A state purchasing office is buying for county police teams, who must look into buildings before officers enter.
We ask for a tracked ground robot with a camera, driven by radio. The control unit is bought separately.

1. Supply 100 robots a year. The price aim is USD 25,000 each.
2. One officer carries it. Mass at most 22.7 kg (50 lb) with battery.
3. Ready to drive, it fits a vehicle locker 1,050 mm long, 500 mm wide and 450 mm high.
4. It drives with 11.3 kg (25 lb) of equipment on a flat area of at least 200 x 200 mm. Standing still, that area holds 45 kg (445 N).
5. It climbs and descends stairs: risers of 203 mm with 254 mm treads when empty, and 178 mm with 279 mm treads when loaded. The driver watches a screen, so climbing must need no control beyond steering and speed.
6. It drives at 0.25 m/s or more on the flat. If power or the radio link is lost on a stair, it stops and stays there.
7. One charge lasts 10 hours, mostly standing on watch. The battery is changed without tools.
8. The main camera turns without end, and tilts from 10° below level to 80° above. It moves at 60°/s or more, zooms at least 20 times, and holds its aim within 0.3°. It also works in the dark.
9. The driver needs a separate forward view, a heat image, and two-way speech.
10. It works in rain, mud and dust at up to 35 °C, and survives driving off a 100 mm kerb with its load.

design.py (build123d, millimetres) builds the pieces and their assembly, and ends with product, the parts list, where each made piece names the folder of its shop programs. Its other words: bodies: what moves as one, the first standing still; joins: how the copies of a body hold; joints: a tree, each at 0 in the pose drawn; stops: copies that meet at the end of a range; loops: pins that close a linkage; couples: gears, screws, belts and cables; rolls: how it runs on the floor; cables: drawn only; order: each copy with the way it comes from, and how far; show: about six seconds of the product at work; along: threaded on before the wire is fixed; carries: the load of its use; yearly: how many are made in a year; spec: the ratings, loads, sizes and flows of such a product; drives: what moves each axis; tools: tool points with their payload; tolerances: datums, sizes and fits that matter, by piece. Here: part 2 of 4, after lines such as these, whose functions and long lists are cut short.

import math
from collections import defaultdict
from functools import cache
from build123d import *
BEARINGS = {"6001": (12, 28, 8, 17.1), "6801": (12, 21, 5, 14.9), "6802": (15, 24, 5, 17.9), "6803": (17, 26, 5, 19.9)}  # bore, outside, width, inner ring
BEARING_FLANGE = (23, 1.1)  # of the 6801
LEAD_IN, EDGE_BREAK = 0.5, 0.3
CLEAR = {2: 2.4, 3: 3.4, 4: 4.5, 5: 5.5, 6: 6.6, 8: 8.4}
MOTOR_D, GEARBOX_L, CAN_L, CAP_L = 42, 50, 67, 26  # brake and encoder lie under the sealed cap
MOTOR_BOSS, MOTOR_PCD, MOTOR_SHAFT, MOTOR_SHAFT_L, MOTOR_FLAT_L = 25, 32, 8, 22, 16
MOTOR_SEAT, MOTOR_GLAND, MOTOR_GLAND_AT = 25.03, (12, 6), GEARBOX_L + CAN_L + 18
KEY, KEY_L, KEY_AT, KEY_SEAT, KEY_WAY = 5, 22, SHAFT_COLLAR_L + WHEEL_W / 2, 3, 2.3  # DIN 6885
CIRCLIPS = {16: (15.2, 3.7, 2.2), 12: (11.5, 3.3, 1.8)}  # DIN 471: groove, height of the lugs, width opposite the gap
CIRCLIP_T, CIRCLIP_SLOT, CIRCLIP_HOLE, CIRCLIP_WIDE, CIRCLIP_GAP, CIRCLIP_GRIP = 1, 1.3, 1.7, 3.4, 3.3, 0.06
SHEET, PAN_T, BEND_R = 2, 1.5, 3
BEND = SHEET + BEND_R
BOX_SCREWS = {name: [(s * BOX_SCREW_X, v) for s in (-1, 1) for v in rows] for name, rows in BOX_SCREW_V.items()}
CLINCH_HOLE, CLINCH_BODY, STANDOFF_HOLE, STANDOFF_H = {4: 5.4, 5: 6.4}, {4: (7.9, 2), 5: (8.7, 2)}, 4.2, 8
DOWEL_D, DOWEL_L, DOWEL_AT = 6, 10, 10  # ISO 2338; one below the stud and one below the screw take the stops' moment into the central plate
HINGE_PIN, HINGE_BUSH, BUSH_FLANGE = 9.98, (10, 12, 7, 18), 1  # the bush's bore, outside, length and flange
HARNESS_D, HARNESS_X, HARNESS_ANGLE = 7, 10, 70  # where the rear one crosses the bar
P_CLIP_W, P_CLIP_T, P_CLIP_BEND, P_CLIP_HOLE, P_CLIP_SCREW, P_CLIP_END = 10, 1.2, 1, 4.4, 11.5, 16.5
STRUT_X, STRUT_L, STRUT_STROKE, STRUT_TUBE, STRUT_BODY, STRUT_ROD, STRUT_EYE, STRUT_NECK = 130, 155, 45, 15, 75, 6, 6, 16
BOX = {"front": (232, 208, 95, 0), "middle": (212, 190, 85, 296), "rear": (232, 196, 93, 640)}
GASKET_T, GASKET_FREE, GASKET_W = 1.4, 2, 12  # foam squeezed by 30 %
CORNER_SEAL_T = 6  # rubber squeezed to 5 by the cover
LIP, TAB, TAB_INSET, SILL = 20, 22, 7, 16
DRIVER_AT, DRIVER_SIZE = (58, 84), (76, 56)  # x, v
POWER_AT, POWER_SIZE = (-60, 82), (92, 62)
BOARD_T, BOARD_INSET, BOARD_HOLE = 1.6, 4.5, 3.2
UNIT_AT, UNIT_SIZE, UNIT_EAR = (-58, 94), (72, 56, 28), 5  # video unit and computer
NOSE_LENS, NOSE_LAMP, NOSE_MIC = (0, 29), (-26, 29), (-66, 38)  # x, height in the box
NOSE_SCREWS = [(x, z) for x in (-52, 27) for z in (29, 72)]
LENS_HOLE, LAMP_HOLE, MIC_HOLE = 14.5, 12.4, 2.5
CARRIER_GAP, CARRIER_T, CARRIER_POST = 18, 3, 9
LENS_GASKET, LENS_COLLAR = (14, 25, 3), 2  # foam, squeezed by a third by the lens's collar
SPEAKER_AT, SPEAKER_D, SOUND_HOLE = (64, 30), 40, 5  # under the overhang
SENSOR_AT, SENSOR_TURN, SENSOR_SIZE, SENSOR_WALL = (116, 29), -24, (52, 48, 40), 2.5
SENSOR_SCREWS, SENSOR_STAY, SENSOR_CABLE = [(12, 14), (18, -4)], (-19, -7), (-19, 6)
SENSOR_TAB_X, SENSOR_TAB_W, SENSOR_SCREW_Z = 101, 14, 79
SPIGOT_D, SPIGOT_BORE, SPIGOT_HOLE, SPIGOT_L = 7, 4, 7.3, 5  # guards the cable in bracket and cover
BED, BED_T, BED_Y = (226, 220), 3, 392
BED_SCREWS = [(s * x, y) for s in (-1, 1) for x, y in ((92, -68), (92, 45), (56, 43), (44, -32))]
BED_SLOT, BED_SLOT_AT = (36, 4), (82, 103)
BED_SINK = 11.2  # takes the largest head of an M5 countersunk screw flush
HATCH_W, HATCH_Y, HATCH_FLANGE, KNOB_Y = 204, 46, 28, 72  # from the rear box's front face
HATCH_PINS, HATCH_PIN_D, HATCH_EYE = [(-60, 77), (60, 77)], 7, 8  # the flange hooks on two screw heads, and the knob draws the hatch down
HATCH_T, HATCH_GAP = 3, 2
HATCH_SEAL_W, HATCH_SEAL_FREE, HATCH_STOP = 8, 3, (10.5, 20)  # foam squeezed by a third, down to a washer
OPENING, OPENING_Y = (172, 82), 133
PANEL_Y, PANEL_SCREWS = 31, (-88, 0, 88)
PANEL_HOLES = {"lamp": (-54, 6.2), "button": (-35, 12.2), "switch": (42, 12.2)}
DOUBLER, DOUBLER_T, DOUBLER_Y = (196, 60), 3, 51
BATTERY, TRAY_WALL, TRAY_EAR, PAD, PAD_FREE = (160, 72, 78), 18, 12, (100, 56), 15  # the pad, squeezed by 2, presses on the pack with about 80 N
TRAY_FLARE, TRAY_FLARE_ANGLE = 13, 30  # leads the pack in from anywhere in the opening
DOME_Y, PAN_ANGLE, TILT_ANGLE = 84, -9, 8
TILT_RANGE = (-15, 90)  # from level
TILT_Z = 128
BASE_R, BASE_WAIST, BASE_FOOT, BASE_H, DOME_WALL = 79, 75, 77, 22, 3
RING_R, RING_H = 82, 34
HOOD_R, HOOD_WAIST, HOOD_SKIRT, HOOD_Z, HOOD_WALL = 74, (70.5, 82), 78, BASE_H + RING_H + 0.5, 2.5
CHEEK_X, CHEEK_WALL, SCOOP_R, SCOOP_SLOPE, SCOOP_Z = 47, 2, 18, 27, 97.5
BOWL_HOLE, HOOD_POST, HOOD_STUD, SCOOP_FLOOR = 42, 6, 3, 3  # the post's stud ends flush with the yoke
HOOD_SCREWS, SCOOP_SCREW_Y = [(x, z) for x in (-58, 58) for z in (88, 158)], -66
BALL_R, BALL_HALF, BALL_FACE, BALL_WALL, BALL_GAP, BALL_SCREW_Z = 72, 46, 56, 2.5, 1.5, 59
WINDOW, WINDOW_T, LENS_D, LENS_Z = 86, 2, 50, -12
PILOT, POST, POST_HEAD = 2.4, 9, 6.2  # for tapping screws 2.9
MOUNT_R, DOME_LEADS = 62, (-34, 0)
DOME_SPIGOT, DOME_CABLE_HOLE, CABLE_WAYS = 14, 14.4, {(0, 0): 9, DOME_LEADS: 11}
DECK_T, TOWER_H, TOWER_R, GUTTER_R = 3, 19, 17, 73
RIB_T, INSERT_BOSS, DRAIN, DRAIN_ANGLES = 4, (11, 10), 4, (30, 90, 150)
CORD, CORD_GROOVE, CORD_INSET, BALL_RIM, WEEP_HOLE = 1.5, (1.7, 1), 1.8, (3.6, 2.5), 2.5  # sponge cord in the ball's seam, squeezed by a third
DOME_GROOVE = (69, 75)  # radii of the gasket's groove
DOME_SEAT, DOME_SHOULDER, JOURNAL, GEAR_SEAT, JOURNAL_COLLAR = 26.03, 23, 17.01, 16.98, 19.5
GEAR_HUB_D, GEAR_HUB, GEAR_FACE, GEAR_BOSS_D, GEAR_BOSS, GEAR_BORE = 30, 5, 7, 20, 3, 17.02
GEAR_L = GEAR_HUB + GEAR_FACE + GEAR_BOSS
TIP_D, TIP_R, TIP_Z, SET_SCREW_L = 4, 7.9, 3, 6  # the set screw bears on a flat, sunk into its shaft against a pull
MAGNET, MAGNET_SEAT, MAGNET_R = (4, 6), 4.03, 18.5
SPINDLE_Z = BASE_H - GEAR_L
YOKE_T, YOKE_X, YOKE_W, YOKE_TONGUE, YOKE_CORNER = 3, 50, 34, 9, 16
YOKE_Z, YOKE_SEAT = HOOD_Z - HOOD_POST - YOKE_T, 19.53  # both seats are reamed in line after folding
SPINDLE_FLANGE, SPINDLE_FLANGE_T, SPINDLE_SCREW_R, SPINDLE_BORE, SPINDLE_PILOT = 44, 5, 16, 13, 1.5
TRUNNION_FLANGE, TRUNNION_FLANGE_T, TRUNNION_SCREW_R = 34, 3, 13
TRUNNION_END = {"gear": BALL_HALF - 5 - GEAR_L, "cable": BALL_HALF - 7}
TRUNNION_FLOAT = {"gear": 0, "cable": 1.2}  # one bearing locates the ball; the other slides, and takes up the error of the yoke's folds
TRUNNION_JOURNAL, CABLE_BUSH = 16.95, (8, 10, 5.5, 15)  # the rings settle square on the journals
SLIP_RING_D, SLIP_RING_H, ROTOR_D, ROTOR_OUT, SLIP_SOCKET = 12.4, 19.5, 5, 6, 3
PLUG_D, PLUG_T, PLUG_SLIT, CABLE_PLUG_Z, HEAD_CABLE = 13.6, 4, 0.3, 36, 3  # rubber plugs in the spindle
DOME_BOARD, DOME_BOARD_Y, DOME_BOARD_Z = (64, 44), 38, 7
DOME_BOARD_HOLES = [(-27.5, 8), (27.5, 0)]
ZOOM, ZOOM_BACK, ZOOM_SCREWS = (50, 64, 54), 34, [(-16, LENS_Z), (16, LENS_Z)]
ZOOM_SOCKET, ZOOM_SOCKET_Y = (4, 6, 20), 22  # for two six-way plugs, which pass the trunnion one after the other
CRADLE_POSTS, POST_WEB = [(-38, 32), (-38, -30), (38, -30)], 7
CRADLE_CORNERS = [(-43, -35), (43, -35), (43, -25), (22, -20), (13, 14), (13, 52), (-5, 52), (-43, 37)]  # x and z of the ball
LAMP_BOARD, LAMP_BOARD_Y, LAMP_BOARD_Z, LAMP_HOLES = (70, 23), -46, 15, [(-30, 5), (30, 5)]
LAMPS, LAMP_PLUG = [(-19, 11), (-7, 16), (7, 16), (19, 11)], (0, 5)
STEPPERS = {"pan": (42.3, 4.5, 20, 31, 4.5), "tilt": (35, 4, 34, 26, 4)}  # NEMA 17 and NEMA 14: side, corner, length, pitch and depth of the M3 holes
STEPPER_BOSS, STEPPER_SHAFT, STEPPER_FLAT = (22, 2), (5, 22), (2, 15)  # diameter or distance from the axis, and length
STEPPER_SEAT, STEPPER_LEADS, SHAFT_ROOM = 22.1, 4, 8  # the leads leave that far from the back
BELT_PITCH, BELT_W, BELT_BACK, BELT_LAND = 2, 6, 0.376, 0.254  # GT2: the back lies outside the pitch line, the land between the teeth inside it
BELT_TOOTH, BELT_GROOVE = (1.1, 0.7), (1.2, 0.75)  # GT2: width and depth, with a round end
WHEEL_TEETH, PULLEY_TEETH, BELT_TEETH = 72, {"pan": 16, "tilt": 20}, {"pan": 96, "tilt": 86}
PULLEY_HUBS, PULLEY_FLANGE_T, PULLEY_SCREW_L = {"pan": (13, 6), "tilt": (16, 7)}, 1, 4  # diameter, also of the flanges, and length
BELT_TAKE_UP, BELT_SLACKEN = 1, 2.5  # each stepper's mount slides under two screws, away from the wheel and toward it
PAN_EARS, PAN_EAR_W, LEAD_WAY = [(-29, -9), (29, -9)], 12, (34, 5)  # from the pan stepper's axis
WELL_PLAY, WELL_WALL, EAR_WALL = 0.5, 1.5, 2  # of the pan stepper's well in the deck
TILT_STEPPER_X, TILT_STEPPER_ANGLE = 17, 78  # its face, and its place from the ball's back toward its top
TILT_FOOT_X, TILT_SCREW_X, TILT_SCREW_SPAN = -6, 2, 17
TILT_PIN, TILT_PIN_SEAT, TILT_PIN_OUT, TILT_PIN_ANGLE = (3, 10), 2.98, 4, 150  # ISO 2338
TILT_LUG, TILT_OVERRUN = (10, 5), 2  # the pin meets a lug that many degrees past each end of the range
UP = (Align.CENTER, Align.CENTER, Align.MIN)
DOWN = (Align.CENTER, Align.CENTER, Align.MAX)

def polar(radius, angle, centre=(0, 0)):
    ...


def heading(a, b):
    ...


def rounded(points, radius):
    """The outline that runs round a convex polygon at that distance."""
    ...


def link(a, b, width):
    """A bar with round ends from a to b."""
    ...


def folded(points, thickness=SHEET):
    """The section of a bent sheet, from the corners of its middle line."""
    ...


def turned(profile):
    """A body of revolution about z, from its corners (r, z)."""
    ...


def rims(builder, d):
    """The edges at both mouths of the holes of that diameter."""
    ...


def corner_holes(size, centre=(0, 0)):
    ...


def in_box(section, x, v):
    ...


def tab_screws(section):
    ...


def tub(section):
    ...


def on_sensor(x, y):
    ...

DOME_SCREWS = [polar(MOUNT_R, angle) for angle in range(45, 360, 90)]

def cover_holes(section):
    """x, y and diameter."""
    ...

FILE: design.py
def cover(section):
    width, length, height, _ = BOX[section]
    side, top = (width - SHEET) / 2, height - SHEET / 2
    arch = folded([(-side, 0), (-side, top), (side, top), (side, 0)])
    with BuildPart() as lid:
        extrude(Plane.XZ.offset(-length / 2) * arch, length / 2 - SHEET, both=True)
        for x, y, d in cover_holes(section):
            with Locations((x, y, height)):
                Cylinder(d / 2, 2 * BEND, mode=Mode.SUBTRACT)
        with BuildSketch(Plane.YZ):
            with Locations(*tab_screws(section)):
                Circle(CLEAR[4] / 2)
        extrude(amount=width / 2, both=True, mode=Mode.SUBTRACT)
        if section == "rear":
            with BuildSketch(Plane.XY.offset(height)):
                with Locations((0, OPENING_Y)):
                    RectangleRounded(*OPENING, 4)
            extrude(amount=-SHEET, mode=Mode.SUBTRACT)
    return lid.part


def make_front_tub():
    return tub("front")


def make_middle_tub():
    return tub("middle")


def make_rear_tub():
    return tub("rear")


def make_front_cover():
    return cover("front")


def make_middle_cover():
    return cover("middle")


def make_rear_cover():
    return cover("rear")


def make_wide_gasket():
    return make_block(BOX["front"][0] - 4 * SHEET, GASKET_W, GASKET_FREE)


def make_narrow_gasket():
    return make_block(BOX["middle"][0] - 4 * SHEET, GASKET_W, GASKET_FREE)


def make_corner_seal():
    """It fills the relief that the bends leave at each corner of a tub."""
    with BuildPart() as seal:
        with BuildSketch() as outline:
            Rectangle(TAB + SHEET, TAB_INSET, align=Align.MIN)
            fillet(outline.vertices().sort_by_distance((0, 0, 0))[0], BEND)
        extrude(amount=CORNER_SEAL_T)
    return seal.part


def make_lens_gasket():
    return make_ring(*LENS_GASKET)


def make_payload_bed():
    with BuildPart() as bed:
        with BuildSketch():
            RectangleRounded(*BED, 2)
            with GridLocations(2 * BED_SLOT_AT[0], 2 * BED_SLOT_AT[1], 2, 2):  # for straps
                SlotOverall(*BED_SLOT, mode=Mode.SUBTRACT)
        extrude(amount=BED_T)
        with Locations(*[(*at, BED_T) for at in BED_SCREWS]):
            CounterSinkHole(CLEAR[5] / 2, BED_SINK / 2, counter_sink_angle=90)
    return bed.part


HATCH_TOP = BOX["rear"][2] + HATCH_GAP + HATCH_T


def make_hatch():
    top, back = HATCH_TOP - HATCH_T / 2, BOX["rear"][1] + HATCH_T / 2
    section = folded([(HATCH_Y, top), (back, top), (back, HATCH_TOP - HATCH_FLANGE - HATCH_T)], HATCH_T)
    with BuildPart() as hatch:
        extrude(Plane.YZ * section, HATCH_W / 2, both=True)
        with Locations((0, KNOB_Y, top)):
            Cylinder(CLEAR[5] / 2, BEND, mode=Mode.SUBTRACT)
        with Locations(*[Location((x, back, z + (HATCH_EYE - HATCH_PIN_D) / 2), (90, 0, 0)) for x, z in HATCH_PINS]):
            Cylinder(HATCH_EYE / 2, BEND, mode=Mode.SUBTRACT)
    return hatch.part


def make_hatch_gasket():
    with BuildPart() as frame:
        with BuildSketch():
            with Locations((0, OPENING_Y)):
                RectangleRounded(OPENING[0] + 2 * HATCH_SEAL_W, OPENING[1] + 2 * HATCH_SEAL_W, 4 + HATCH_SEAL_W)
                RectangleRounded(*OPENING, 4, mode=Mode.SUBTRACT)
            with Locations((0, KNOB_Y)):
                Circle(HATCH_STOP[1] / 2 + HATCH_SEAL_W)
                Circle(HATCH_STOP[1] / 2 + 0.5, mode=Mode.SUBTRACT)
        extrude(amount=HATCH_SEAL_FREE)
    return frame.part


def make_switch_plate():
    with BuildPart() as plate:
        with BuildSketch():
            with Locations((0, DOUBLER_Y)):
                RectangleRounded(*DOUBLER, 3)
        extrude(amount=DOUBLER_T)
        for x, y, d in [(x, PANEL_Y, d) for x, d in PANEL_HOLES.values()] + [(x, PANEL_Y, 3) for x in PANEL_SCREWS] + [(0, KNOB_Y, CLINCH_HOLE[4])]:
            with Locations((x, y)):
                Hole(d / 2)
    return plate.part


TRAY_INSIDE = (BATTERY[0] + 1, BATTERY[1] + 1)
TRAY_SCREWS = [(x, y - OPENING_Y) for x, y in (in_box("rear", *at) for at in BOX_SCREWS["rear"][1::2])]
TRAY_TAB = (-4, 30)


def make_battery_tray():
    """Flared walls before and behind the pack, and at each end a tab and an ear for the box's screw."""
    x, y, skin = TRAY_INSIDE[0] / 2 + SHEET / 2, TRAY_INSIDE[1] / 2 + SHEET / 2, SHEET / 2
    rise, flare = polar(TRAY_FLARE, TRAY_FLARE_ANGLE)
    halves = [[(half, skin), (half, TRAY_WALL), (half + flare, TRAY_WALL + rise)] for half in (y, x)]
    walls, ends = (folded([(-u, z) for u, z in half[::-1]] + half) for half in halves)
    ears = link(*TRAY_SCREWS, TRAY_EAR)
    with BuildPart() as tray:
        extrude(Plane.YZ * walls, TRAY_INSIDE[0] / 2 - BEND_R, both=True)
        extrude(Plane.XZ.offset(-TRAY_TAB[0]) * ends, TRAY_TAB[1] - TRAY_TAB[0], dir=(0, 1, 0))
        extrude(ears, SHEET)
        with Locations(*TRAY_SCREWS):
            Hole(CLEAR[5] / 2)
    return tray.part


def make_battery_pad():
    with BuildPart() as pad:
        with BuildSketch():
            RectangleRounded(*PAD, 5)
        extrude(amount=-PAD_FREE)
    return pad.part


def make_nose_carrier():
    """It stands on the inside of the nose; x and y are the nose's width and height."""
    outline = rounded([NOSE_SCREWS[k] for k in (0, 2, 3, 1)], 8)
    with BuildPart() as carrier:
        with BuildSketch(Plane.XY.offset(-CARRIER_GAP)):
            add(outline)
            with Locations(NOSE_LENS):
                RectangleRounded(30, 30, 4)
            with Locations(((NOSE_SCREWS[0][0] + NOSE_SCREWS[2][0]) / 2, NOSE_SCREWS[1][1] - 12)):
                RectangleRounded(56, 22, 5, mode=Mode.SUBTRACT)
        extrude(amount=-CARRIER_T)
        with Locations(*NOSE_SCREWS):
            Cylinder(CARRIER_POST / 2, CARRIER_GAP, align=DOWN)
            Cylinder(PILOT / 2, 11, align=DOWN, mode=Mode.SUBTRACT)
        with Locations(NOSE_LAMP):  # presses the lamp's collar against the nose
            Cylinder(8.5, CARRIER_GAP, align=DOWN)
            Cylinder(8.5, 2, align=DOWN, mode=Mode.SUBTRACT)
            Hole(LAMP_HOLE / 2)
        with Locations(NOSE_LENS):
            Hole(4)
            with Locations((-9, 0), (9, 0)):
                Hole(CLEAR[2] / 2)
    return carrier.part


BRACKET_CORNERS = [(-25, -10), (-25, 22), (24, 22), (24, -10)]  # under the sensor housing


def bracket_outline():
    """The flat top of the sensor's bracket, as far as its bend."""
    with BuildSketch() as outline:
        Polygon((SENSOR_TAB_X - SENSOR_TAB_W / 2, BEND_R), (SENSOR_TAB_X + SENSOR_TAB_W / 2, BEND_R), (SENSOR_TAB_X + SENSOR_TAB_W / 2, 2 * BEND),
                *[on_sensor(*at) for at in BRACKET_CORNERS[::-1]], (SENSOR_TAB_X - SENSOR_TAB_W / 2, 2 * BEND), align=None)
        with Locations(*[on_sensor(*at) for at in (*SENSOR_SCREWS, SENSOR_STAY)]):
            Circle(CLEAR[3] / 2, mode=Mode.SUBTRACT)
        with Locations(on_sensor(*SENSOR_CABLE)):
            Circle(SPIGOT_HOLE / 2, mode=Mode.SUBTRACT)
    return outline.sketch


BRACKET_DROP = BOX["front"][2] - SENSOR_SCREW_Z + SENSOR_TAB_W / 2


def make_sensor_bracket():
    top, tab = bracket_outline(), folded([(2 * BEND, SHEET / 2), (-SHEET / 2, SHEET / 2), (-SHEET / 2, -BRACKET_DROP)])
    with BuildPart() as bracket:
        extrude(top, SHEET, dir=(0, 0, 1))
        extrude(Plane.YZ.offset(SENSOR_TAB_X) * tab, SENSOR_TAB_W / 2, both=True)
        with Locations(Location((SENSOR_TAB_X, 0, SENSOR_TAB_W / 2 - BRACKET_DROP), (90, 0, 0))):
            Cylinder(CLEAR[4] / 2, BEND, mode=Mode.SUBTRACT)
    return bracket.part


SENSOR_FLOOR = 9


def make_sensor_housing():
    width, depth, height = SENSOR_SIZE
    with BuildPart() as housing:
        Box(width, depth, height, align=UP)
        fillet(housing.edges().filter_by(Axis.Y), 1.5)
        with Locations((0, -SENSOR_WALL, SENSOR_FLOOR)):
            Box(width - 2 * SENSOR_WALL - 3, depth, height - SENSOR_FLOOR - SENSOR_WALL - 1.5, align=UP, mode=Mode.SUBTRACT)
        with Locations((0, -depth / 2, height / 2)):  # rebate for the window
            Box(width - 3, 2, height - 3, mode=Mode.SUBTRACT)
        with Locations(*SENSOR_SCREWS, SENSOR_STAY):
            Cylinder(PILOT / 2, SENSOR_FLOOR, align=UP, mode=Mode.SUBTRACT)
        with Locations(SENSOR_CABLE):
            Cylinder(SPIGOT_D / 2, SPIGOT_L, align=DOWN)
            Cylinder(SPIGOT_BORE / 2, 2 * SENSOR_FLOOR, mode=Mode.SUBTRACT)
    return housing.part


def board(size, holes):
    with BuildPart() as pcb:
        with BuildSketch():
            RectangleRounded(*size, 2)
        extrude(amount=BOARD_T)
        with Locations(*holes):
            Hole(BOARD_HOLE / 2)
    return pcb.part


def make_driver_board():
    return board(DRIVER_SIZE, corner_holes(DRIVER_SIZE))


def make_power_board():
    return board(POWER_SIZE, corner_holes(POWER_SIZE))


def make_dome_board():
    return board(DOME_BOARD, DOME_BOARD_HOLES)


def lamp_board_corners():
    half, high = LAMP_BOARD[0] / 2, LAMP_BOARD[1]
    return [(-half, 0), (half, 0), (half, high - 12), (half - 12, high), (12 - half, high), (-half, high - 12)]


def make_lamp_board():
    with BuildPart() as pcb:
        with BuildSketch():
            Polygon(*lamp_board_corners(), align=None)
        extrude(amount=BOARD_T)
        with Locations(*LAMP_HOLES):
            Hole(BOARD_HOLE / 2)
    return pcb.part


# ---------------------------------------------------------------- dome


def pitch_radius(teeth):
    return teeth * BELT_PITCH / (2 * math.pi)


def belt_lay(joint):
    """The distance from wheel to pulley at which the belt is taut, and the slope of its runs in degrees."""
    large, small, length = pitch_radius(WHEEL_TEETH), pitch_radius(PULLEY_TEETH[joint]), BELT_TEETH[joint] * BELT_PITCH
    slope = 0
    for _ in range(6):
        centres = (length - math.pi * (large + small) - 2 * slope * (large - small)) / (2 * math.cos(slope))
        slope = math.asin((large - small) / centres)
    return centres, math.degrees(slope)


PAN_STEPPER = (0, -belt_lay("pan")[0])
PAN_SCREWS = [(x, PAN_STEPPER[1] + y) for x, y in PAN_EARS]
TILT_STEPPER = polar(belt_lay("tilt")[0], TILT_STEPPER_ANGLE)  # y, z
TILT_SCREWS = [(TILT_SCREW_X, TILT_STEPPER[1] + way * TILT_SCREW_SPAN / 2) for way in (-1, 1)]  # x, z
SPINDLE_SCREWS = [polar(SPINDLE_SCREW_R, angle) for angle in (0, 120, 240)]


def make_dome_base():
    cup = turned([(0, 0), (BASE_FOOT, 0), (BASE_FOOT, 3), (BASE_WAIST, 5), (BASE_WAIST, 9), (BASE_R, BASE_H - 2), (BASE_R, BASE_H), (BASE_R - DOME_WALL, BASE_H),
                  (BASE_WAIST - DOME_WALL, 9), (BASE_WAIST - DOME_WALL, DOME_WALL), (0, DOME_WALL)])
    with BuildPart() as base:
        add(cup)
        with Locations(*DOME_SCREWS):
            Cylinder(5, BASE_H, align=UP)
            Hole(CLEAR[4] / 2)
        with BuildSketch():  # groove for the gasket
            Circle(DOME_GROOVE[1])
            Circle(DOME_GROOVE[0], mode=Mode.SUBTRACT)
        extrude(amount=GASKET_T, mode=Mode.SUBTRACT)
        with BuildSketch(Plane.XY.offset(DOME_WALL)):  # socket for the slip ring
            Circle(SLIP_RING_D / 2 + DOME_WALL)
            Circle(SLIP_RING_D / 2 + 0.2, mode=Mode.SUBTRACT)
        extrude(amount=SLIP_SOCKET)
        with Locations(*[(x, DOME_BOARD_Y + y) for x, y in DOME_BOARD_HOLES]):
            Cylinder(3.5, DOME_BOARD_Z, align=UP)
            Hole(PILOT / 2)
        with Locations(PAN_STEPPER):
            Hole(SHAFT_ROOM / 2)
        for at, d in CABLE_WAYS.items():  # their spigots locate the dome and guard the cables in the cover
            with Locations(at):
                Cylinder(DOME_SPIGOT / 2, SPIGOT_L - LEAD_IN, align=DOWN)
                with Locations((0, 0, LEAD_IN - SPIGOT_L)):
                    Cone(DOME_SPIGOT / 2 - LEAD_IN, DOME_SPIGOT / 2, LEAD_IN, align=DOWN)
                Hole(d / 2)
    return base.part


def make_dome_gasket():
    return make_ring(2 * DOME_GROOVE[0] + 1, 2 * DOME_GROOVE[1] - 1, GASKET_FREE)


def stepper_corners(joint):
    side, corner = STEPPERS[joint][:2]
    far, near = side / 2, side / 2 - corner
    return [(far, near), (near, far), (-near, far), (-far, near), (-far, -near), (-near, -far), (near, -far), (far, -near)]


def stepper_well(wall, ear_wall, ear_height):
    """The room of the pan stepper, its leads and its plate over their travel, with walls of that thickness."""
    reach, half = LEAD_WAY[0], LEAD_WAY[1] / 2
    swept = lambda corners: [(x, PAN_STEPPER[1] + y + (BELT_SLACKEN if y > 0 else -BELT_TAKE_UP)) for x, y in corners]
    rooms = [rounded(swept(corners), WELL_PLAY + wall) for corners in (stepper_corners("pan"), [(0, -half), (reach, -half), (reach, half), (0, half)])]
    ears = link(*PAN_SCREWS, PAN_EAR_W + BELT_TAKE_UP + BELT_SLACKEN + 2 * (WELL_PLAY + ear_wall))
    with BuildPart() as well:
        for room in rooms:
            extrude(room, SHEET + STEPPERS["pan"][2] + WELL_PLAY + wall, dir=(0, 0, 1))
        extrude(ears, ear_height, dir=(0, 0, 1))
    return well.part


def make_dome_ring():
    """The white ring, with the pan bearings' ribbed tower, a gutter under the hood's skirt, and a well for the pan stepper that is open only from below."""
    seat, bearing = DOME_SEAT / 2, BEARINGS["6803"][2]
    spigot = BASE_R - DOME_WALL - 0.9
    body = turned([(seat + LEAD_IN, 0), (spigot - 2, 0), (spigot - 2, -2), (spigot, -2), (spigot + 0.6, 0), (RING_R - 1, 0), (RING_R, 1), (RING_R, RING_H - 1), (RING_R - 1, RING_H), (RING_R - DOME_WALL, RING_H), (RING_R - DOME_WALL, DECK_T), (GUTTER_R, DECK_T),
                   (GUTTER_R, RING_H - 1), (GUTTER_R - 1.5, RING_H - 1), (GUTTER_R - 1.5, DECK_T), (TOWER_R, DECK_T), (TOWER_R, TOWER_H), (seat + LEAD_IN, TOWER_H), (seat, TOWER_H - LEAD_IN),
                   (seat, TOWER_H - bearing), (DOME_SHOULDER / 2, TOWER_H - bearing), (DOME_SHOULDER / 2, bearing), (seat, bearing), (seat, LEAD_IN)])
    well, room = stepper_well(WELL_WALL, EAR_WALL, SHEET + INSERT_BOSS[1]), stepper_well(0, 0, SHEET)
    with BuildPart() as rib:
        with BuildSketch(Plane.XZ):
            Polygon((TOWER_R - 1, 1), (MOUNT_R, 1), (MOUNT_R, INSERT_BOSS[1] - 1), (TOWER_R - 1, TOWER_H - 1), align=None)
        extrude(amount=RIB_T / 2, both=True)
        with Locations(Location((TOWER_R + DRAIN + 1, 0, DECK_T + DRAIN / 2 + 0.2), (90, 0, 0))):
            Cylinder(DRAIN / 2, RIB_T, mode=Mode.SUBTRACT)
    with BuildPart() as ring:
        add(body)
        with PolarLocations(0, 4, 45):
            add(rib.part)
        add(well)
        add(room, mode=Mode.SUBTRACT)
        with Locations(*DOME_SCREWS):
            Cylinder(INSERT_BOSS[0] / 2, INSERT_BOSS[1], align=UP)
        with Locations(*DOME_SCREWS, *[(*at, SHEET) for at in PAN_SCREWS]):  # for heat-set inserts
            Cylinder(5 / 2, 8, align=UP, mode=Mode.SUBTRACT)
        with Locations(*[Rotation(0, 0, angle) * Location((RING_R, 0, DECK_T + DRAIN / 2), (0, 90, 0)) for angle in DRAIN_ANGLES]):  # they drain the deck and the gutter
            Cylinder(DRAIN / 2, 2 * (RING_R - GUTTER_R + DOME_WALL), mode=Mode.SUBTRACT)
    return ring.part


def hood_body(inset):
    waist, skirt = HOOD_WAIST[0] - inset, HOOD_SKIRT - inset
    with BuildPart() as body:
        with BuildSketch(Plane.XZ):
            with BuildLine():
                crown = CenterArc((0, TILT_Z), HOOD_R - inset, 90, -95)
                flank = Line(crown @ 1, (waist, HOOD_WAIST[1]))
                flare = TangentArc(flank @ 1, (skirt, HOOD_Z + 3 - inset / 2), tangent=flank % 1)
                Polyline(flare @ 1, (skirt, HOOD_Z), (0, HOOD_Z), crown @ 0)
            make_face()
        revolve(axis=Axis.Z)
    return body.part


def ball_room(more):
    """The gap between the cheeks: a scoop that falls to the front, and the bowl under the ball."""
    slope = Plane((0, 0, SCOOP_Z), x_dir=(1, 0, 0), z_dir=(0, *polar(1, 180 + SCOOP_SLOPE)))
    with BuildPart() as room:
        with Locations((0, 0, TILT_Z)):
            Sphere(BALL_R + BALL_GAP + more, rotation=(0, 90, 0))
            Box(2 * (CHEEK_X + more), 4 * BALL_R, 4 * BALL_R, mode=Mode.INTERSECT)
        with BuildSketch(slope):
            with Locations((0, -more)):
                RectangleRounded(2 * (CHEEK_X + more), 3 * BALL_R, SCOOP_R + more, align=(Align.CENTER, Align.MIN))
        extrude(amount=2 * BALL_R, both=True)
    return room.part


def hood_half(front):
    skin, hollow, gap = hood_body(0), hood_body(HOOD_WALL) - ball_room(CHEEK_WALL), ball_room(0)
    with BuildPart() as bosses:
        with BuildSketch(Plane.XZ):
            with Locations(*HOOD_SCREWS):
                Circle(POST / 2)
        extrude(amount=HOOD_R)
        add(skin, mode=Mode.INTERSECT)
    with BuildPart() as hood:
        add(skin)
        add(hollow, mode=Mode.SUBTRACT)
        split(bisect_by=Plane.XZ)
        add(bosses.part)
        if front:
            with Locations((0, SCOOP_SCREW_Y, HOOD_Z)):
                Cylinder(POST / 2, 20, align=UP)
        add(gap, mode=Mode.SUBTRACT)
        Cylinder(BOWL_HOLE / 2, TILT_Z, align=UP, mode=Mode.SUBTRACT)
        with Locations(Location((0, 0, TILT_Z), (0, 90, 0))):
            Cylinder(JOURNAL_COLLAR / 2 + 0.3, 2 * YOKE_X, mode=Mode.SUBTRACT)
        with BuildSketch(Plane.XZ):
            with Locations(*HOOD_SCREWS):
                Circle((CLEAR[3] if front else PILOT) / 2)
        extrude(amount=12, mode=Mode.SUBTRACT)
        if front:
            with BuildSketch(Plane.XZ.offset(4)):
                with Locations(*HOOD_SCREWS):
                    Circle(POST_HEAD / 2)
            extrude(amount=HOOD_R, mode=Mode.SUBTRACT)
            with Locations((0, SCOOP_SCREW_Y, HOOD_Z + 20)):
                CounterBoreHole(CLEAR[3] / 2, POST_HEAD / 2, 20 - SCOOP_FLOOR, 20)
    return hood.part


def make_front_hood():
    return hood_half(True)


def make_rear_hood():
    return hood_half(False)


def ball_body(inset, face):
    with BuildPart() as body:
        Sphere(BALL_R - inset, rotation=(0, 90, 0))
        with Locations((0, -face, 0)):
            Box(2 * (BALL_HALF - inset), 3 * BALL_R, 3 * BALL_R, align=(Align.CENTER, Align.MIN, Align.CENTER), mode=Mode.INTERSECT)
    return body.part


BALL_SCREWS = [(0, -BALL_SCREW_Z), (0, BALL_SCREW_Z)]
BALL_BOSS, BOSS_GAP, BALL_LIP = 32, 0.2, (76, 2.5)
FACE_INSIDE = BALL_FACE - WINDOW_T - 3

def ball_half(posts):
    """A half shell toward -y, with posts (x, z, first y, last y)."""
    skin, hollow = ball_body(0, BALL_FACE if posts else BALL_R + 1), ball_body(BALL_WALL, FACE_INSIDE if posts else BALL_R + 1)
    with BuildPart() as inside:
        for x, z, first, last in [(x, z, -BALL_R, 0) for x, z in BALL_SCREWS] + posts:
            with Locations(Location((x, last, z), (90, 0, 0))):
                Cylinder(POST / 2, last - first, align=UP)
        add(skin, mode=Mode.INTERSECT)
    with BuildPart() as shell:
        add(skin)
        add(hollow, mode=Mode.SUBTRACT)
        split(bisect_by=Plane.XZ)
        add(inside.part)
    return shell.part


def seam_band(inset, width):
    """A strip round the ball's seam, its middle at that distance from the outside."""
    with BuildSketch() as band:
        for edge, mode in ((inset - width / 2, Mode.ADD), (inset + width / 2, Mode.SUBTRACT)):
            with BuildSketch(mode=mode):
                Circle(BALL_R - edge)
                Rectangle(2 * (BALL_HALF - edge), 2 * BALL_R, mode=Mode.INTERSECT)
    return Plane.XZ * band.sketch


def seam_strip(width, high):
    """From the floor of the front shell's groove: along the seam, and behind each bearing's boss."""
    band, floor = seam_band(CORD_INSET, width), BALL_BOSS / 2 + BOSS_GAP - CORD_GROOVE[1]
    with BuildPart() as strip:
        extrude(Pos(0, -CORD_GROOVE[1]) * band, high, dir=(0, 1, 0))
        with Locations(*[Location((way * (BALL_HALF - CORD_INSET), 0, 0), (0, 90, 0)) for way in (-1, 1)]):
            Cylinder(floor + high, width)
            Cylinder(floor, width, mode=Mode.SUBTRACT)
        split(bisect_by=Plane.XZ.offset(CORD_GROOVE[1]), keep=Keep.BOTTOM)
    return strip.part


def make_ball_seal():
    return seam_strip(CORD, CORD)


def make_front_shell():
    bearing = BEARINGS["6803"][2]
    lamp_posts = [(x, LAMP_BOARD_Z + z) for x, z in LAMP_HOLES]
    half = ball_half([(x, z, -BALL_R, ZOOM_BACK) for x, z in CRADLE_POSTS])
    rim, groove = seam_band(BALL_RIM[0] - 1, 2), seam_strip(CORD_GROOVE[0], CORD)
    room = ball_body(BALL_WALL / 2, FACE_INSIDE)
    with BuildPart() as webs:  # tie the cradle's posts to the side walls, up to the seam
        with BuildSketch(Plane.XZ):
            with Locations(*[(x + math.copysign(POST / 2, x), z) for x, z in CRADLE_POSTS]):
                Rectangle(POST, POST_WEB)
        extrude(amount=BALL_R)
        add(room, mode=Mode.INTERSECT)
    with BuildPart() as shell:
        add(half)
        add(webs.part)
        extrude(rim, BALL_RIM[1], dir=(0, -1, 0))
        for way in (-1, 1):
            with Locations(Location((way * BALL_HALF, 0, 0), (0, 90 * way, 0))):
                Cylinder(BALL_BOSS / 2, bearing + 2, align=DOWN)
                CounterBoreHole(DOME_SHOULDER / 2, DOME_SEAT / 2, bearing, bearing + 2)
        with BuildSketch(Plane.YZ.offset(BALL_HALF - BALL_WALL)):  # lugs for the tilt's stop pin
            for way, limit in zip((-1, 1), TILT_RANGE):
                with Locations(Rotation(0, 0, TILT_PIN_ANGLE + limit + way * TILT_OVERRUN) * Pos(MAGNET_R, way * (TILT_PIN[0] + TILT_LUG[1]) / 2)):
                    Rectangle(*TILT_LUG)
        extrude(amount=BALL_WALL - bearing - 2)
        add(groove, mode=Mode.SUBTRACT)
        with BuildSketch(Plane.XZ.offset(BALL_FACE)):  # rebate for the window, round the rim of the lens
            Circle(WINDOW / 2 + 0.2)
            with Locations((0, LENS_Z)):
                Circle(LENS_D / 2, mode=Mode.SUBTRACT)
        extrude(amount=-WINDOW_T, mode=Mode.SUBTRACT)
        with Locations(Location((0, -BALL_FACE, LENS_Z), (90, 0, 0))):
            CounterBoreHole(LENS_D / 2 - 4, LENS_D / 2 - 1.9, WINDOW_T + 1, 6)
        with BuildSketch(Plane.XZ.offset(FACE_INSIDE)):
            with Locations(*[(x, LAMP_BOARD_Z + z) for x, z in LAMPS]):
                Circle(4.5)
        extrude(amount=BALL_FACE - FACE_INSIDE, mode=Mode.SUBTRACT)
        with BuildSketch(Plane.XZ.offset(FACE_INSIDE)):
            with Locations(*lamp_posts):
                Circle(3.5)
        extrude(amount=-FACE_INSIDE - LAMP_BOARD_Y)
        for places, y, d, deep in ((lamp_posts, LAMP_BOARD_Y, PILOT, 7), (CRADLE_POSTS, ZOOM_BACK, PILOT, 10), (BALL_SCREWS, 0, CLEAR[3], 4), (BALL_SCREWS, -4, POST_HEAD, BALL_R)):
            with BuildSketch(Plane.XZ.offset(-y)):
                with Locations(*places):
                    Circle(d / 2)
            extrude(amount=deep, mode=Mode.SUBTRACT)
    return shell.part


def make_rear_shell():
    half, inside, wall = ball_half([]), BALL_R - BALL_RIM[0], BALL_R - BALL_WALL + 0.5
    with BuildPart() as lip:  # centres the halves
        add(Rotation(-90, 0, 0) * turned([(inside - 1.5, -2), (wall, -2), (wall, 0), (inside - 0.3, 0), (inside - 0.3, BALL_LIP[1]), (inside - 1.5, BALL_LIP[1])]))
        Box(BALL_LIP[0], BALL_R, 2 * BALL_R, mode=Mode.INTERSECT)
    with BuildPart() as shell:
        add(half)
        add(lip.part)
        with Locations(Rotation(0, 90, 0)):
            Cylinder(BALL_BOSS / 2 + BOSS_GAP, 2 * BALL_HALF, mode=Mode.SUBTRACT)
        with Locations(Rotation(TILT_RANGE[0], 0, 0) * Pos(0, 0, -BALL_R)):
            Cylinder(WEEP_HOLE / 2, 3 * BALL_WALL, mode=Mode.SUBTRACT)
        with BuildSketch(Plane.XZ):
            with Locations(*BALL_SCREWS):
                Circle(PILOT / 2)
        extrude(amount=12, mode=Mode.SUBTRACT)
    return shell.part


def make_lamp_window():
    with BuildPart() as pane:
        with BuildSketch():
            Circle(WINDOW / 2)
            with Locations((0, LENS_Z)):
                Circle(LENS_D / 2 + 0.2, mode=Mode.SUBTRACT)
        extrude(amount=WINDOW_T)
    return pane.part


def make_yoke():
    arm, skin, high = YOKE_X + YOKE_T / 2, YOKE_T / 2, TILT_Z - YOKE_Z
    section = folded([(-arm, high), (-arm, skin + YOKE_CORNER), (YOKE_CORNER - arm, skin), (arm - YOKE_CORNER, skin), (arm, skin + YOKE_CORNER), (arm, high)], YOKE_T)
    tongue = link((0, 0), (0, SCOOP_SCREW_Y), YOKE_TONGUE)
    with BuildPart() as yoke:
        extrude(Plane.XZ * section, YOKE_W / 2, both=True)
        with Locations(Location((-arm, 0, high), (0, 90, 0)), Location((arm, 0, high), (0, 90, 0))):
            Cylinder(YOKE_W / 2, YOKE_T)
        with BuildSketch():
            Circle(SPINDLE_FLANGE / 2)
            add(tongue)
        extrude(amount=YOKE_T)
        for places, d in (([(0, 0)], JOURNAL_COLLAR + 0.1), (SPINDLE_SCREWS, CLEAR[3]), ([(0, SCOOP_SCREW_Y)], 3)):
            with Locations(*places):
                Hole(d / 2)
        with BuildSketch(Plane.YZ):
            with Locations((0, high)):
                Circle(YOKE_SEAT / 2)
                with Locations((0, -TRUNNION_SCREW_R), (0, TRUNNION_SCREW_R)):
                    Circle(3 / 2)
        extrude(amount=2 * arm, both=True, mode=Mode.SUBTRACT)
    return yoke.part


SPINDLE_L = YOKE_Z - SPINDLE_Z


def journal(shoulder, bearings):
    """From a shaft's end to its collar: a slip fit for the wheel, then a light press for that length of bearings."""
    step = shoulder - bearings
    return [(GEAR_SEAT / 2 - LEAD_IN, 0), (GEAR_SEAT / 2, LEAD_IN), (GEAR_SEAT / 2, step - LEAD_IN), (JOURNAL / 2, step), (JOURNAL / 2, shoulder), (JOURNAL_COLLAR / 2, shoulder)]


TIP_SEAT = Location((TIP_R, 0, TIP_Z), (0, 90, 0))


def spindle_profile():
    """Outside of the pan spindle from its lower end, with the pilot for the yoke on top."""
    shoulder, flange = BASE_H + TOWER_H - SPINDLE_Z, SPINDLE_L - SPINDLE_FLANGE_T
    return [*journal(shoulder, TOWER_H), (JOURNAL_COLLAR / 2, flange), (SPINDLE_FLANGE / 2, flange),
            (SPINDLE_FLANGE / 2, SPINDLE_L), (JOURNAL_COLLAR / 2, SPINDLE_L), (JOURNAL_COLLAR / 2, SPINDLE_L + SPINDLE_PILOT)]


def make_pan_spindle():
    blank = turned([*spindle_profile(), (SPINDLE_BORE / 2, SPINDLE_L + SPINDLE_PILOT), (SPINDLE_BORE / 2, 0)])
    with BuildPart() as spindle:
        add(blank)
        with Locations(*SPINDLE_SCREWS):
            Hole(3 / 2)
        with Locations(TIP_SEAT):
            Cylinder(TIP_D / 2, JOURNAL, align=UP, mode=Mode.SUBTRACT)
    return spindle.part


def slit_plug(bore):
    """It is opened at its slit, laid round the leads and pushed down the spindle, which shuts the slit."""
    ring = make_ring(bore, PLUG_D, PLUG_T)
    with BuildPart() as plug:
        add(ring)
        Box(PLUG_D, PLUG_SLIT, PLUG_T, align=(Align.MIN, Align.CENTER, Align.MIN), mode=Mode.SUBTRACT)
    return plug.part


def make_rotor_plug():
    """It turns the slip ring's rotor and takes up its run-out."""
    return slit_plug(ROTOR_D - 0.4)


def make_cable_plug():
    """It keeps rain out of the spindle."""
    return slit_plug(HEAD_CABLE)


def trunnion_profile(kind):
    """Outside of a trunnion, from its inner end."""
    seat, shoulder, flange = TRUNNION_JOURNAL / 2, BALL_HALF + TRUNNION_FLOAT[kind] - TRUNNION_END[kind], YOKE_X + YOKE_T - TRUNNION_END[kind]
    return [(seat - LEAD_IN, 0), (seat, LEAD_IN), (seat, shoulder), (JOURNAL_COLLAR / 2, shoulder), (JOURNAL_COLLAR / 2, flange), (TRUNNION_FLANGE / 2, flange), (TRUNNION_FLANGE / 2, flange + TRUNNION_FLANGE_T)]


def trunnion(kind):
    outside = trunnion_profile(kind)
    blank = turned([*outside, (0, outside[-1][1]), (0, 0)])
    with BuildPart() as pin:
        add(blank)
        with Locations((0, -TRUNNION_SCREW_R), (0, TRUNNION_SCREW_R)):
            Hole(CLEAR[3] / 2)
        if kind == "gear":
            with Locations(TIP_SEAT):
                Cylinder(TIP_D / 2, JOURNAL, align=UP, mode=Mode.SUBTRACT)
        else:
            Hole(CABLE_BUSH[1] / 2)
    return pin.part


def make_gear_trunnion():
    return trunnion("gear")


def make_cable_trunnion():
    return trunnion("cable")


def make_camera_cradle():
    with BuildPart() as cradle:
        with BuildSketch(Plane.XZ.offset(-ZOOM_BACK)):
            Polygon(*CRADLE_CORNERS, align=None)
            with Locations(*CRADLE_POSTS, *ZOOM_SCREWS):
                Circle(CLEAR[3] / 2, mode=Mode.SUBTRACT)
            with Locations(*TILT_SCREWS):
                Circle(CLINCH_HOLE[4] / 2, mode=Mode.SUBTRACT)
        extrude(amount=SHEET, dir=(0, 1, 0))
    return cradle.part


def stepper_screws(joint):
    return [(i * STEPPERS[joint][3] / 2, j * STEPPERS[joint][3] / 2) for i in (-1, 1) for j in (-1, 1)]


def stepper_holes(joint):
    """The NEMA face: the seat of the centring boss, and four screws."""
    with BuildSketch() as holes:
        Circle(STEPPER_SEAT / 2)
        with Locations(*stepper_screws(joint)):
            Circle(CLEAR[3] / 2)
    return holes.sketch


def tension_slots(screws, away):
    """away: the sign of the way along y that tightens the belt."""
    return [link((x, y - away * BELT_TAKE_UP), (x, y + away * BELT_SLACKEN), CLEAR[4]) for x, y in screws]


def make_pan_motor_plate():
    ears = link(*[(x, y + (BELT_TAKE_UP - BELT_SLACKEN) / 2) for x, y in PAN_EARS], PAN_EAR_W)
    holes = [stepper_holes("pan"), *tension_slots(PAN_EARS, -1)]
    with BuildPart() as plate:
        with BuildSketch():
            Polygon(*stepper_corners("pan"), align=None)
            add(ears)
            add(holes, mode=Mode.SUBTRACT)
        extrude(amount=SHEET)
    return plate.part


def make_tilt_motor_bracket():
    """Its leg carries the stepper above the zoom block, and its foot slides on the cradle's back."""
    (y, z), side = TILT_STEPPER, STEPPERS["tilt"][0]
    leg, foot = TILT_STEPPER_X + SHEET / 2, ZOOM_BACK + 1.5 * SHEET
    section, holes, slots = folded([(TILT_FOOT_X, foot), (leg, foot), (leg, y - side / 2)]), stepper_holes("tilt"), tension_slots(TILT_SCREWS, 1)
    with BuildPart() as bracket:
        extrude(Pos(0, 0, z) * section, side / 2, both=True)
        extrude(Plane.YZ.offset(leg) * Pos(y, z) * holes, SHEET, both=True, mode=Mode.SUBTRACT)
        with BuildSketch(Plane.XZ.offset(-foot)):
            add(slots)
        extrude(amount=SHEET, both=True, mode=Mode.SUBTRACT)
    return bracket.part


def pulley_outline(teeth):
    """GT2 grooves, the first one on +x."""
    tip, (width, depth) = pitch_radius(teeth) - BELT_LAND, BELT_GROOVE
    with BuildSketch() as outline:
        Circle(tip)
        with PolarLocations(tip, teeth):
            SlotOverall(2 * depth, width, mode=Mode.SUBTRACT)
    return outline.sketch


TILT_PIN_AT = polar(MAGNET_R, TILT_PIN_ANGLE)


def make_belt_wheel():
    teeth = pulley_outline(WHEEL_TEETH)
    with BuildPart() as wheel:
        Cylinder(GEAR_HUB_D / 2, GEAR_HUB, align=UP)
        extrude(Pos(0, 0, GEAR_HUB) * teeth, GEAR_FACE, dir=(0, 0, 1))
        Cylinder(GEAR_BOSS_D / 2, GEAR_L, align=UP)
        Hole(GEAR_BORE / 2)
        chamfer(rims(wheel, GEAR_BORE), EDGE_BREAK)
        with Locations(TIP_SEAT):
            Cylinder(3 / 2, GEAR_HUB_D / 2, align=UP, mode=Mode.SUBTRACT)
        for at, d in (((0, -MAGNET_R), MAGNET_SEAT), (TILT_PIN_AT, TILT_PIN_SEAT)):  # for the home magnet and the tilt's stop pin
            with Locations(at):
                Hole(d / 2)
    return wheel.part


# ---------------------------------------------------------------- bought parts


def make_ring(bore, outside, thickness):
    with BuildPart() as ring:
        Cylinder(outside / 2, thickness, align=UP)
        Hole(bore / 2)
    return ring.part


def make_disc(d, thickness):
    with BuildPart() as disc:
        Cylinder(d / 2, thickness, align=UP)
    return disc.part


def make_inner_ring(size):
    bore, _, width, shoulder = BEARINGS[size]
    return make_ring(bore, shoulder, width)


def make_outer_ring(size):
    _, outside, width, shoulder = BEARINGS[size]
    return make_ring(shoulder + 0.1, outside, width)


def make_flanged_ring(size):
    ring = make_outer_ring(size)
    flange = make_ring(BEARINGS[size][1], *BEARING_FLANGE)
    with BuildPart() as flanged:
        add([ring, flange])
    return flanged.part


HEADS = {"ISO4762": {2: (3.8, 2), 4: (7, 4)}, "ISO7380": {3: (5.7, 1.65), 4: (7.6, 2.2), 5: (9.5, 2.75), 6: (10.5, 3.3), 8: (14, 4.4)}, "ISO4017": {4: (7, 2.8), 5: (8, 3.5), 6: (10, 4), 8: (13, 5.3)}, "TAPPING": {2.9: (5.5, 2.4)}}


def make_screw(standard, d, length):
    across, high = HEADS[standard][d]
    with BuildPart() as screw:
        if standard == "ISO4017":
            with BuildSketch():
                RegularPolygon(across / 2, 6, major_radius=False)
            extrude(amount=high)
        else:
            Cylinder(across / 2, high, align=UP)
            fillet(screw.edges().group_by(Axis.Z)[-1], high * (0.1 if standard == "ISO4762" else 0.8))
            with BuildSketch(Plane.XY.offset(high)):
                RegularPolygon(0.3 * d, 6, major_radius=False)
            extrude(amount=-0.55 * high, mode=Mode.SUBTRACT)
        Cylinder(d / 2, length, align=DOWN)
    return screw.part


def make_countersunk_screw(d, length):
    """ISO 10642; the flat top of its head lies on z = 0."""
    body = turned([(0, -length), (d / 2, -length), (d / 2, -0.62 * d), (d, -0.12 * d), (d, 0), (0, 0)])
    with BuildPart() as screw:
        add(body)
        with BuildSketch():
            RegularPolygon(0.3 * d, 6, major_radius=False)
        extrude(amount=-0.38 * d, mode=Mode.SUBTRACT)
    return screw.part


def make_flange_bolt(length):
    """DIN 6921, M5."""
    flange = turned([(0, -length), (2.5, -length), (2.5, 0), (5.9, 0), (5.9, 1), (3.9, 1.9), (0, 1.9)])
    with BuildPart() as bolt:
        with BuildSketch():
            RegularPolygon(8 / 2, 6, major_radius=False)
        extrude(amount=5.4)
        add(flange)
    return bolt.part


def make_hood_post():
    with BuildPart() as post:
        with BuildSketch():
            RegularPolygon(5.5 / 2, 6, major_radius=False)
        extrude(amount=HOOD_POST)
        Cylinder(3 / 2, HOOD_STUD, align=DOWN)
        with Locations((0, 0, HOOD_POST)):
            Cylinder(3 / 2, 4.5, align=DOWN, mode=Mode.SUBTRACT)
    return post.part


def make_set_screw(d, length):
    with BuildPart() as screw:
        Cylinder(d / 2, length, align=DOWN)
        with BuildSketch():
            RegularPolygon(d / 4, 6, major_radius=False)
        extrude(amount=-0.4 * length, mode=Mode.SUBTRACT)
    return screw.part


def make_lock_nut(d):
    across, high, over = {5: (8, 4.7, 6.2), 6: (10, 5.2, 7), 8: (13, 6.8, 9.2)}[d]
    with BuildPart() as nut:
        with BuildSketch():
            RegularPolygon(across / 2, 6, major_radius=False)
        extrude(amount=high)
        Cylinder(0.44 * across, over, align=UP)
        Hole(d / 2)
    return nut.part


def make_clinch_nut(d):
    with BuildPart() as nut:
        Cylinder(CLINCH_BODY[d][0] / 2, CLINCH_BODY[d][1], align=UP)
        Cylinder(CLINCH_HOLE[d] / 2, 0.9, align=DOWN)
        Hole(d / 2)
    return nut.part


def make_insert():
    with BuildPart() as insert:
        Cylinder(5 / 2, 6, align=DOWN)
        Hole(4 / 2)
    return insert.part


def make_hammer_nut():
    with BuildPart() as nut:
        with BuildSketch(Plane.YZ):
            Polygon((-5, 0), (-5, -2.1), (-4, -3.1), (4, -3.1), (5, -2.1), (5, 0), (2.9, 0), (2.9, 1.3), (-2.9, 1.3), (-2.9, 0), align=None)
        extrude(amount=2.9, both=True)
        Hole(4 / 2)
    return nut.part


def make_flanged_bush(bore, outside, length, flange):
    with BuildPart() as bush:
        Cylinder(flange / 2, BUSH_FLANGE, align=UP)
        Cylinder(outside / 2, length - BUSH_FLANGE, align=DOWN)
        Hole(bore / 2 + 0.02)
    return bush.part


def make_p_clip():
    """The cable runs along y; the screw stands at +x."""
    loop, bend = HARNESS_D / 2 + P_CLIP_T / 2, P_CLIP_BEND + P_CLIP_T / 2
    centre, upper = loop + P_CLIP_T / 2, 1.5 * P_CLIP_T + 0.2
    fall = math.degrees(math.asin((centre - upper - bend) / (loop + bend)))
    knee = polar(loop + bend, fall)[0]
    with BuildPart() as band:
        with BuildLine(Plane.XZ) as path:
            Line((P_CLIP_END, P_CLIP_T / 2), (0, P_CLIP_T / 2))
            CenterArc((0, centre), loop, -90, -270 - fall)
            CenterArc((knee, upper + bend), bend, 180 - fall, 90 + fall)
            Line((knee, upper), (P_CLIP_END, upper))
        with BuildSketch(Plane((P_CLIP_END, 0, P_CLIP_T / 2), x_dir=(0, 1, 0), z_dir=(-1, 0, 0))):
            Rectangle(P_CLIP_W, P_CLIP_T)
        sweep(path=path.line)
        with Locations((P_CLIP_SCREW, 0)):
            Hole(P_CLIP_HOLE / 2)
        fillet(band.edges().filter_by(Axis.Z).group_by(Axis.X)[-1], 0.4 * P_CLIP_W)
    return band.part


def make_clip(groove, outside, thickness, gap):
    with BuildPart() as clip:
        Cylinder(outside / 2, thickness, align=UP)
        Hole(groove / 2)
        Box(outside, gap, 2 * thickness, align=(Align.MAX, Align.CENTER, Align.CENTER), mode=Mode.SUBTRACT)
    return clip.part


def make_circlip(size):
    groove, lug, back = CIRCLIPS[size]
    inner = (groove - CIRCLIP_GRIP) / 2  # it presses on the groove's floor
    across = CIRCLIP_GAP / 2 + CIRCLIP_WIDE / 2  # from the middle to a plier hole
    with BuildPart() as ring:
        with BuildSketch() as flat:
            with Locations((0, 0.2 * back)):
                Circle(inner + 0.8 * back)  # off centre: the ring thins towards its lugs
            with Locations((-across, -0.6 * inner), (across, -0.6 * inner)):
                Rectangle(CIRCLIP_WIDE, inner + lug, align=(Align.CENTER, Align.MAX))
            Circle(inner + lug, mode=Mode.INTERSECT)
            Circle(inner, mode=Mode.SUBTRACT)
            Rectangle(CIRCLIP_GAP, inner + 2 * lug, align=(Align.CENTER, Align.MAX), mode=Mode.SUBTRACT)
            fillet(flat.vertices(), 0.15 * back)
            down = math.sqrt((inner + lug - CIRCLIP_HOLE) ** 2 - across**2)
            with Locations((-across, -down), (across, -down)):
                Circle(CIRCLIP_HOLE / 2, mode=Mode.SUBTRACT)  # for the pliers
        extrude(amount=CIRCLIP_T)
    return ring.part


def make_key():
    with BuildPart() as key:
        with BuildSketch():
            SlotOverall(KEY_L, KEY)
        extrude(amount=KEY)
    return key.part


def make_dowel(d=DOWEL_D, length=DOWEL_L):
    with BuildPart() as dowel:
        Cylinder(d / 2, length, align=UP)
        chamfer(rims(dowel, d), d / 10)
    return dowel.part


def make_gear_motor():
    """The gearbox's face lies on z = 0."""
    end = -GEARBOX_L - CAN_L - CAP_L
    body = turned([(0, end), (MOTOR_D / 2 - 1, end), (MOTOR_D / 2, end + 1), (MOTOR_D / 2, end + CAP_L), (MOTOR_D / 2 - 0.1, end + CAP_L),
                   (MOTOR_D / 2 - 0.1, -GEARBOX_L - 1), (MOTOR_D / 2 - 1, -GEARBOX_L), (MOTOR_D / 2, -GEARBOX_L), (MOTOR_D / 2, 0),
                   (MOTOR_BOSS / 2, 0), (MOTOR_BOSS / 2, 2.5), (MOTOR_SHAFT / 2 + 0.1, 2.5), (MOTOR_SHAFT / 2 + 0.1, -8), (0, -8)])
    with BuildPart() as motor:
        add(body)
        with PolarLocations(MOTOR_PCD / 2, 4, 45):
            Cylinder(4 / 2, 8, align=DOWN, mode=Mode.SUBTRACT)
        with Locations(Location((0, 0, -MOTOR_GLAND_AT), (0, 90, 0))):  # gland of the fixed lead
            Cylinder(MOTOR_GLAND[0] / 2, MOTOR_D / 2 + MOTOR_GLAND[1], align=UP)
    return motor.part


def make_gear_motor_shaft():
    with BuildPart() as shaft:
        with Locations((0, 0, MOTOR_SHAFT_L)):
            Cylinder(MOTOR_SHAFT / 2, MOTOR_SHAFT_L + 8, align=DOWN)
        with Locations((MOTOR_SHAFT - 1, 0, MOTOR_SHAFT_L)):
            Box(MOTOR_SHAFT, MOTOR_SHAFT, MOTOR_FLAT_L, align=DOWN, mode=Mode.SUBTRACT)
    return shaft.part


def strut_eye(x, way):
    outline = link((x, 0), (x + way * STRUT_NECK * 0.8, 0), 9.6)
    with BuildPart() as eye:
        with BuildSketch():
            add(outline)
            with Locations((x, 0)):
                Circle(6)
                Circle(6.1 / 2, mode=Mode.SUBTRACT)
        extrude(amount=STRUT_EYE / 2, both=True)
    return eye.part


def make_gas_spring_tube():
    eye = strut_eye(0, 1)
    with BuildPart() as tube:
        with Locations(Location((STRUT_NECK, 0, 0), (0, 90, 0))):
            Cylinder(STRUT_TUBE / 2, STRUT_BODY, align=UP)
        fillet(tube.edges().filter_by(GeomType.CIRCLE), 2)
        with Locations(Location((STRUT_NECK + 6, 0, 0), (0, 90, 0))):
            Cylinder(STRUT_ROD / 2 + 0.05, STRUT_BODY, align=UP, mode=Mode.SUBTRACT)
        add(eye)
    return tube.part


def make_gas_spring_rod():
    eye = strut_eye(0, -1)
    with BuildPart() as rod:
        with Locations(Location((-STRUT_NECK, 0, 0), (0, 90, 0))):
            Cylinder(STRUT_ROD / 2, STRUT_L - 2 * STRUT_NECK - 8 - STRUT_STROKE, align=DOWN)
        add(eye)
    return rod.part


def make_stepper(joint):
    """The flange lies on z = 0, the shaft turns about z."""
    _, _, length, _, deep = STEPPERS[joint]
    with BuildPart() as motor:
        with BuildSketch():
            Polygon(*stepper_corners(joint), align=None)
        extrude(amount=-length)
        Cylinder(STEPPER_BOSS[0] / 2, STEPPER_BOSS[1], align=UP)
        with Locations(*stepper_screws(joint)):
            Hole(3 / 2, deep)
        Hole(STEPPER_SHAFT[0] / 2 + 0.05, 12)
    return motor.part


def make_stepper_shaft():
    """The flat faces +x."""
    d, length = STEPPER_SHAFT
    with BuildPart() as shaft:
        with Locations((0, 0, length)):
            Cylinder(d / 2, length + 11.5, align=DOWN)
        chamfer(shaft.edges().group_by(Axis.Z)[-1], EDGE_BREAK)
        with Locations((STEPPER_FLAT[0] + d / 2, 0, length)):
            Box(d, d, STEPPER_FLAT[1], align=DOWN, mode=Mode.SUBTRACT)
    return shaft.part


def pulley_screws(joint):
    """Where the two set screws bear, z outward: one on the shaft's flat, the other square to it."""
    z = -GEAR_FACE / 2 - PULLEY_FLANGE_T - PULLEY_HUBS[joint][1] / 2
    return [Rotation(0, 0, turn) * Location((r, 0, z), (0, 90, 0)) for turn, r in ((0, STEPPER_FLAT[0]), (90, STEPPER_SHAFT[0] / 2))]


def make_motor_pulley(joint):
    """The middle of the teeth lies on z = 0, the hub below."""
    teeth, (d, hub) = pulley_outline(PULLEY_TEETH[joint]), PULLEY_HUBS[joint]
    with BuildPart() as pulley:
        extrude(teeth, GEAR_FACE / 2, both=True)
        with Locations((0, 0, GEAR_FACE / 2)):
            Cylinder(d / 2, PULLEY_FLANGE_T, align=UP)
        with Locations((0, 0, -GEAR_FACE / 2)):
            Cylinder(d / 2, PULLEY_FLANGE_T + hub, align=DOWN)
        Hole(STEPPER_SHAFT[0] / 2)
        with Locations(*[place * Pos(0, 0, -1) for place in pulley_screws(joint)]):
            Cylinder(3 / 2, d, align=UP, mode=Mode.SUBTRACT)
    return pulley.part


BELT_HEADING = {"pan": heading((0, 0), PAN_STEPPER) - PAN_ANGLE, "tilt": TILT_STEPPER_ANGLE - TILT_ANGLE}  # of the pulley, seen from its wheel


def belt_shift(joint):
    """How far along the belt its teeth stand off the line of centres."""
    return -BELT_HEADING[joint] / 360 * WHEEL_TEETH % 1 * BELT_PITCH


def on_belt(joint, station):
    """A place on the pitch line, that far to either side from the back of the wheel, with its x pointing out of the loop."""
    (centres, slope), large, small = belt_lay(joint), pitch_radius(WHEEL_TEETH), pitch_radius(PULLEY_TEETH[joint])
    way, run = math.copysign(1, station), centres * math.cos(math.radians(slope))
    along, angle = abs(station) - large * math.radians(90 + slope), 270 + slope
    if along < 0:
        angle += math.degrees(along / large)
        x, y = polar(large, angle)
    elif along < run:
        x, y = polar(along, slope, polar(large, angle))
    else:
        angle += math.degrees((along - run) / small)
        x, y = polar(small, angle, (centres, 0))
    return Location((x, way * y), way * angle)


def belt_outline(joint, outward):
    centres, slope = belt_lay(joint)
    with BuildSketch() as outline:
        with BuildLine():
            wheel = CenterArc((0, 0), pitch_radius(WHEEL_TEETH) + outward, 90 - slope, 180 + 2 * slope)
            pulley = CenterArc((centres, 0), pitch_radius(PULLEY_TEETH[joint]) + outward, slope - 90, 180 - 2 * slope)
            Line(wheel @ 1, pulley @ 0)
            Line(pulley @ 1, wheel @ 0)
        make_face()
    return outline.sketch


def make_belt(joint):
    """Round the wheel at the origin and the pulley on +x."""
    back, land, (width, depth), half = belt_outline(joint, BELT_BACK), belt_outline(joint, -BELT_LAND), BELT_TOOTH, BELT_TEETH[joint] // 2
    with BuildPart() as belt:
        extrude(back, BELT_W / 2, both=True)
        with BuildSketch():
            add(land)
            with Locations(*[on_belt(joint, belt_shift(joint) + k * BELT_PITCH) * Pos(-BELT_LAND, 0) for k in range(-half, half)]):
                SlotOverall(2 * depth, width, mode=Mode.SUBTRACT)
        extrude(amount=BELT_W / 2, both=True, mode=Mode.SUBTRACT)
    return belt.part


def make_slip_ring():
    with BuildPart() as stator:
        Cylinder(SLIP_RING_D / 2, SLIP_RING_H, align=UP)
        with Locations((0, 0, SLIP_RING_H)):
            Cylinder(ROTOR_D / 2 + 0.05, 10, align=DOWN, mode=Mode.SUBTRACT)
    return stator.part


def make_zoom_block():
    with BuildPart() as block:
        with Locations((0, ZOOM_BACK - ZOOM[1] / 2, LENS_Z)):
            Box(*ZOOM)
        chamfer(block.edges().filter_by(Axis.Y), 3)
        with Locations((-(ZOOM[0] + ZOOM_SOCKET[0]) / 2, ZOOM_SOCKET_Y)):
            Box(*ZOOM_SOCKET)
        with Locations(Location((0, 0.5 - FACE_INSIDE, LENS_Z), (90, 0, 0))):
            Cylinder(23, FACE_INSIDE, align=DOWN)
            CounterBoreHole(10, 19, 2, 5)
        with BuildSketch(Plane.XZ.offset(-ZOOM_BACK)):
            with Locations(*ZOOM_SCREWS):
                Circle(3 / 2)
        extrude(amount=6, mode=Mode.SUBTRACT)
    return block.part


def make_block(x, y, z):
    with BuildPart() as block:
        Box(x, y, z, align=UP)
    return block.part


def make_drive_camera():
    """Its back lies on z = 0; M12 x 0.5 lens."""
    with BuildPart() as camera:
        Box(26, 26, CARRIER_GAP - 6, align=UP)
        Cylinder(LENS_GASKET[1] / 2, CARRIER_GAP - LENS_COLLAR, align=UP)
        Cylinder(LENS_GASKET[0] / 2, CARRIER_GAP + SHEET, align=UP)
        with Locations((0, 0, CARRIER_GAP + SHEET)):
            Cone(2, 5, 1.5, align=DOWN, mode=Mode.SUBTRACT)
        with Locations((-9, 0), (9, 0)):
            Cylinder(1, 5, align=UP, mode=Mode.SUBTRACT)
    return camera.part


def make_head_lamp():
    """Its collar lies behind the nose."""
    return turned([(0, -14), (6, -14), (6, -2), (8, -2), (8, 0), (6, 0), (6, SHEET), (3.5, SHEET + 1.5), (0, SHEET + 2)])


def make_speaker():
    return turned([(0, 1.5), (SPEAKER_D / 2 - 2.6, 0), (SPEAKER_D / 2, 0), (SPEAKER_D / 2, 1), (16, 3), (8.5, 3), (8.5, 5.5), (0, 5.5)])


def make_thermal_core():
    with BuildPart() as core:
        Box(21, 14, 21, align=UP)
        with Locations(Location((0, 0, 10.5), (90, 0, 0))):
            Cylinder(9, 20, align=UP)
    return core.part


def make_cased_unit(size):
    """A finned case on a plate with an ear at each end."""
    width, length, height = size
    with BuildPart() as unit:
        Box(width, length, height, align=UP)
        with Locations((0, 0, height)):
            with GridLocations(8, 0, width // 8 - 1, 1):
                Box(4, length, 3, align=DOWN, mode=Mode.SUBTRACT)
        Box(20, length + 4 * UNIT_EAR, SHEET, align=UP)
        with Locations((0, -length / 2 - UNIT_EAR), (0, length / 2 + UNIT_EAR)):
            Hole(CLEAR[4] / 2)
    return unit.part
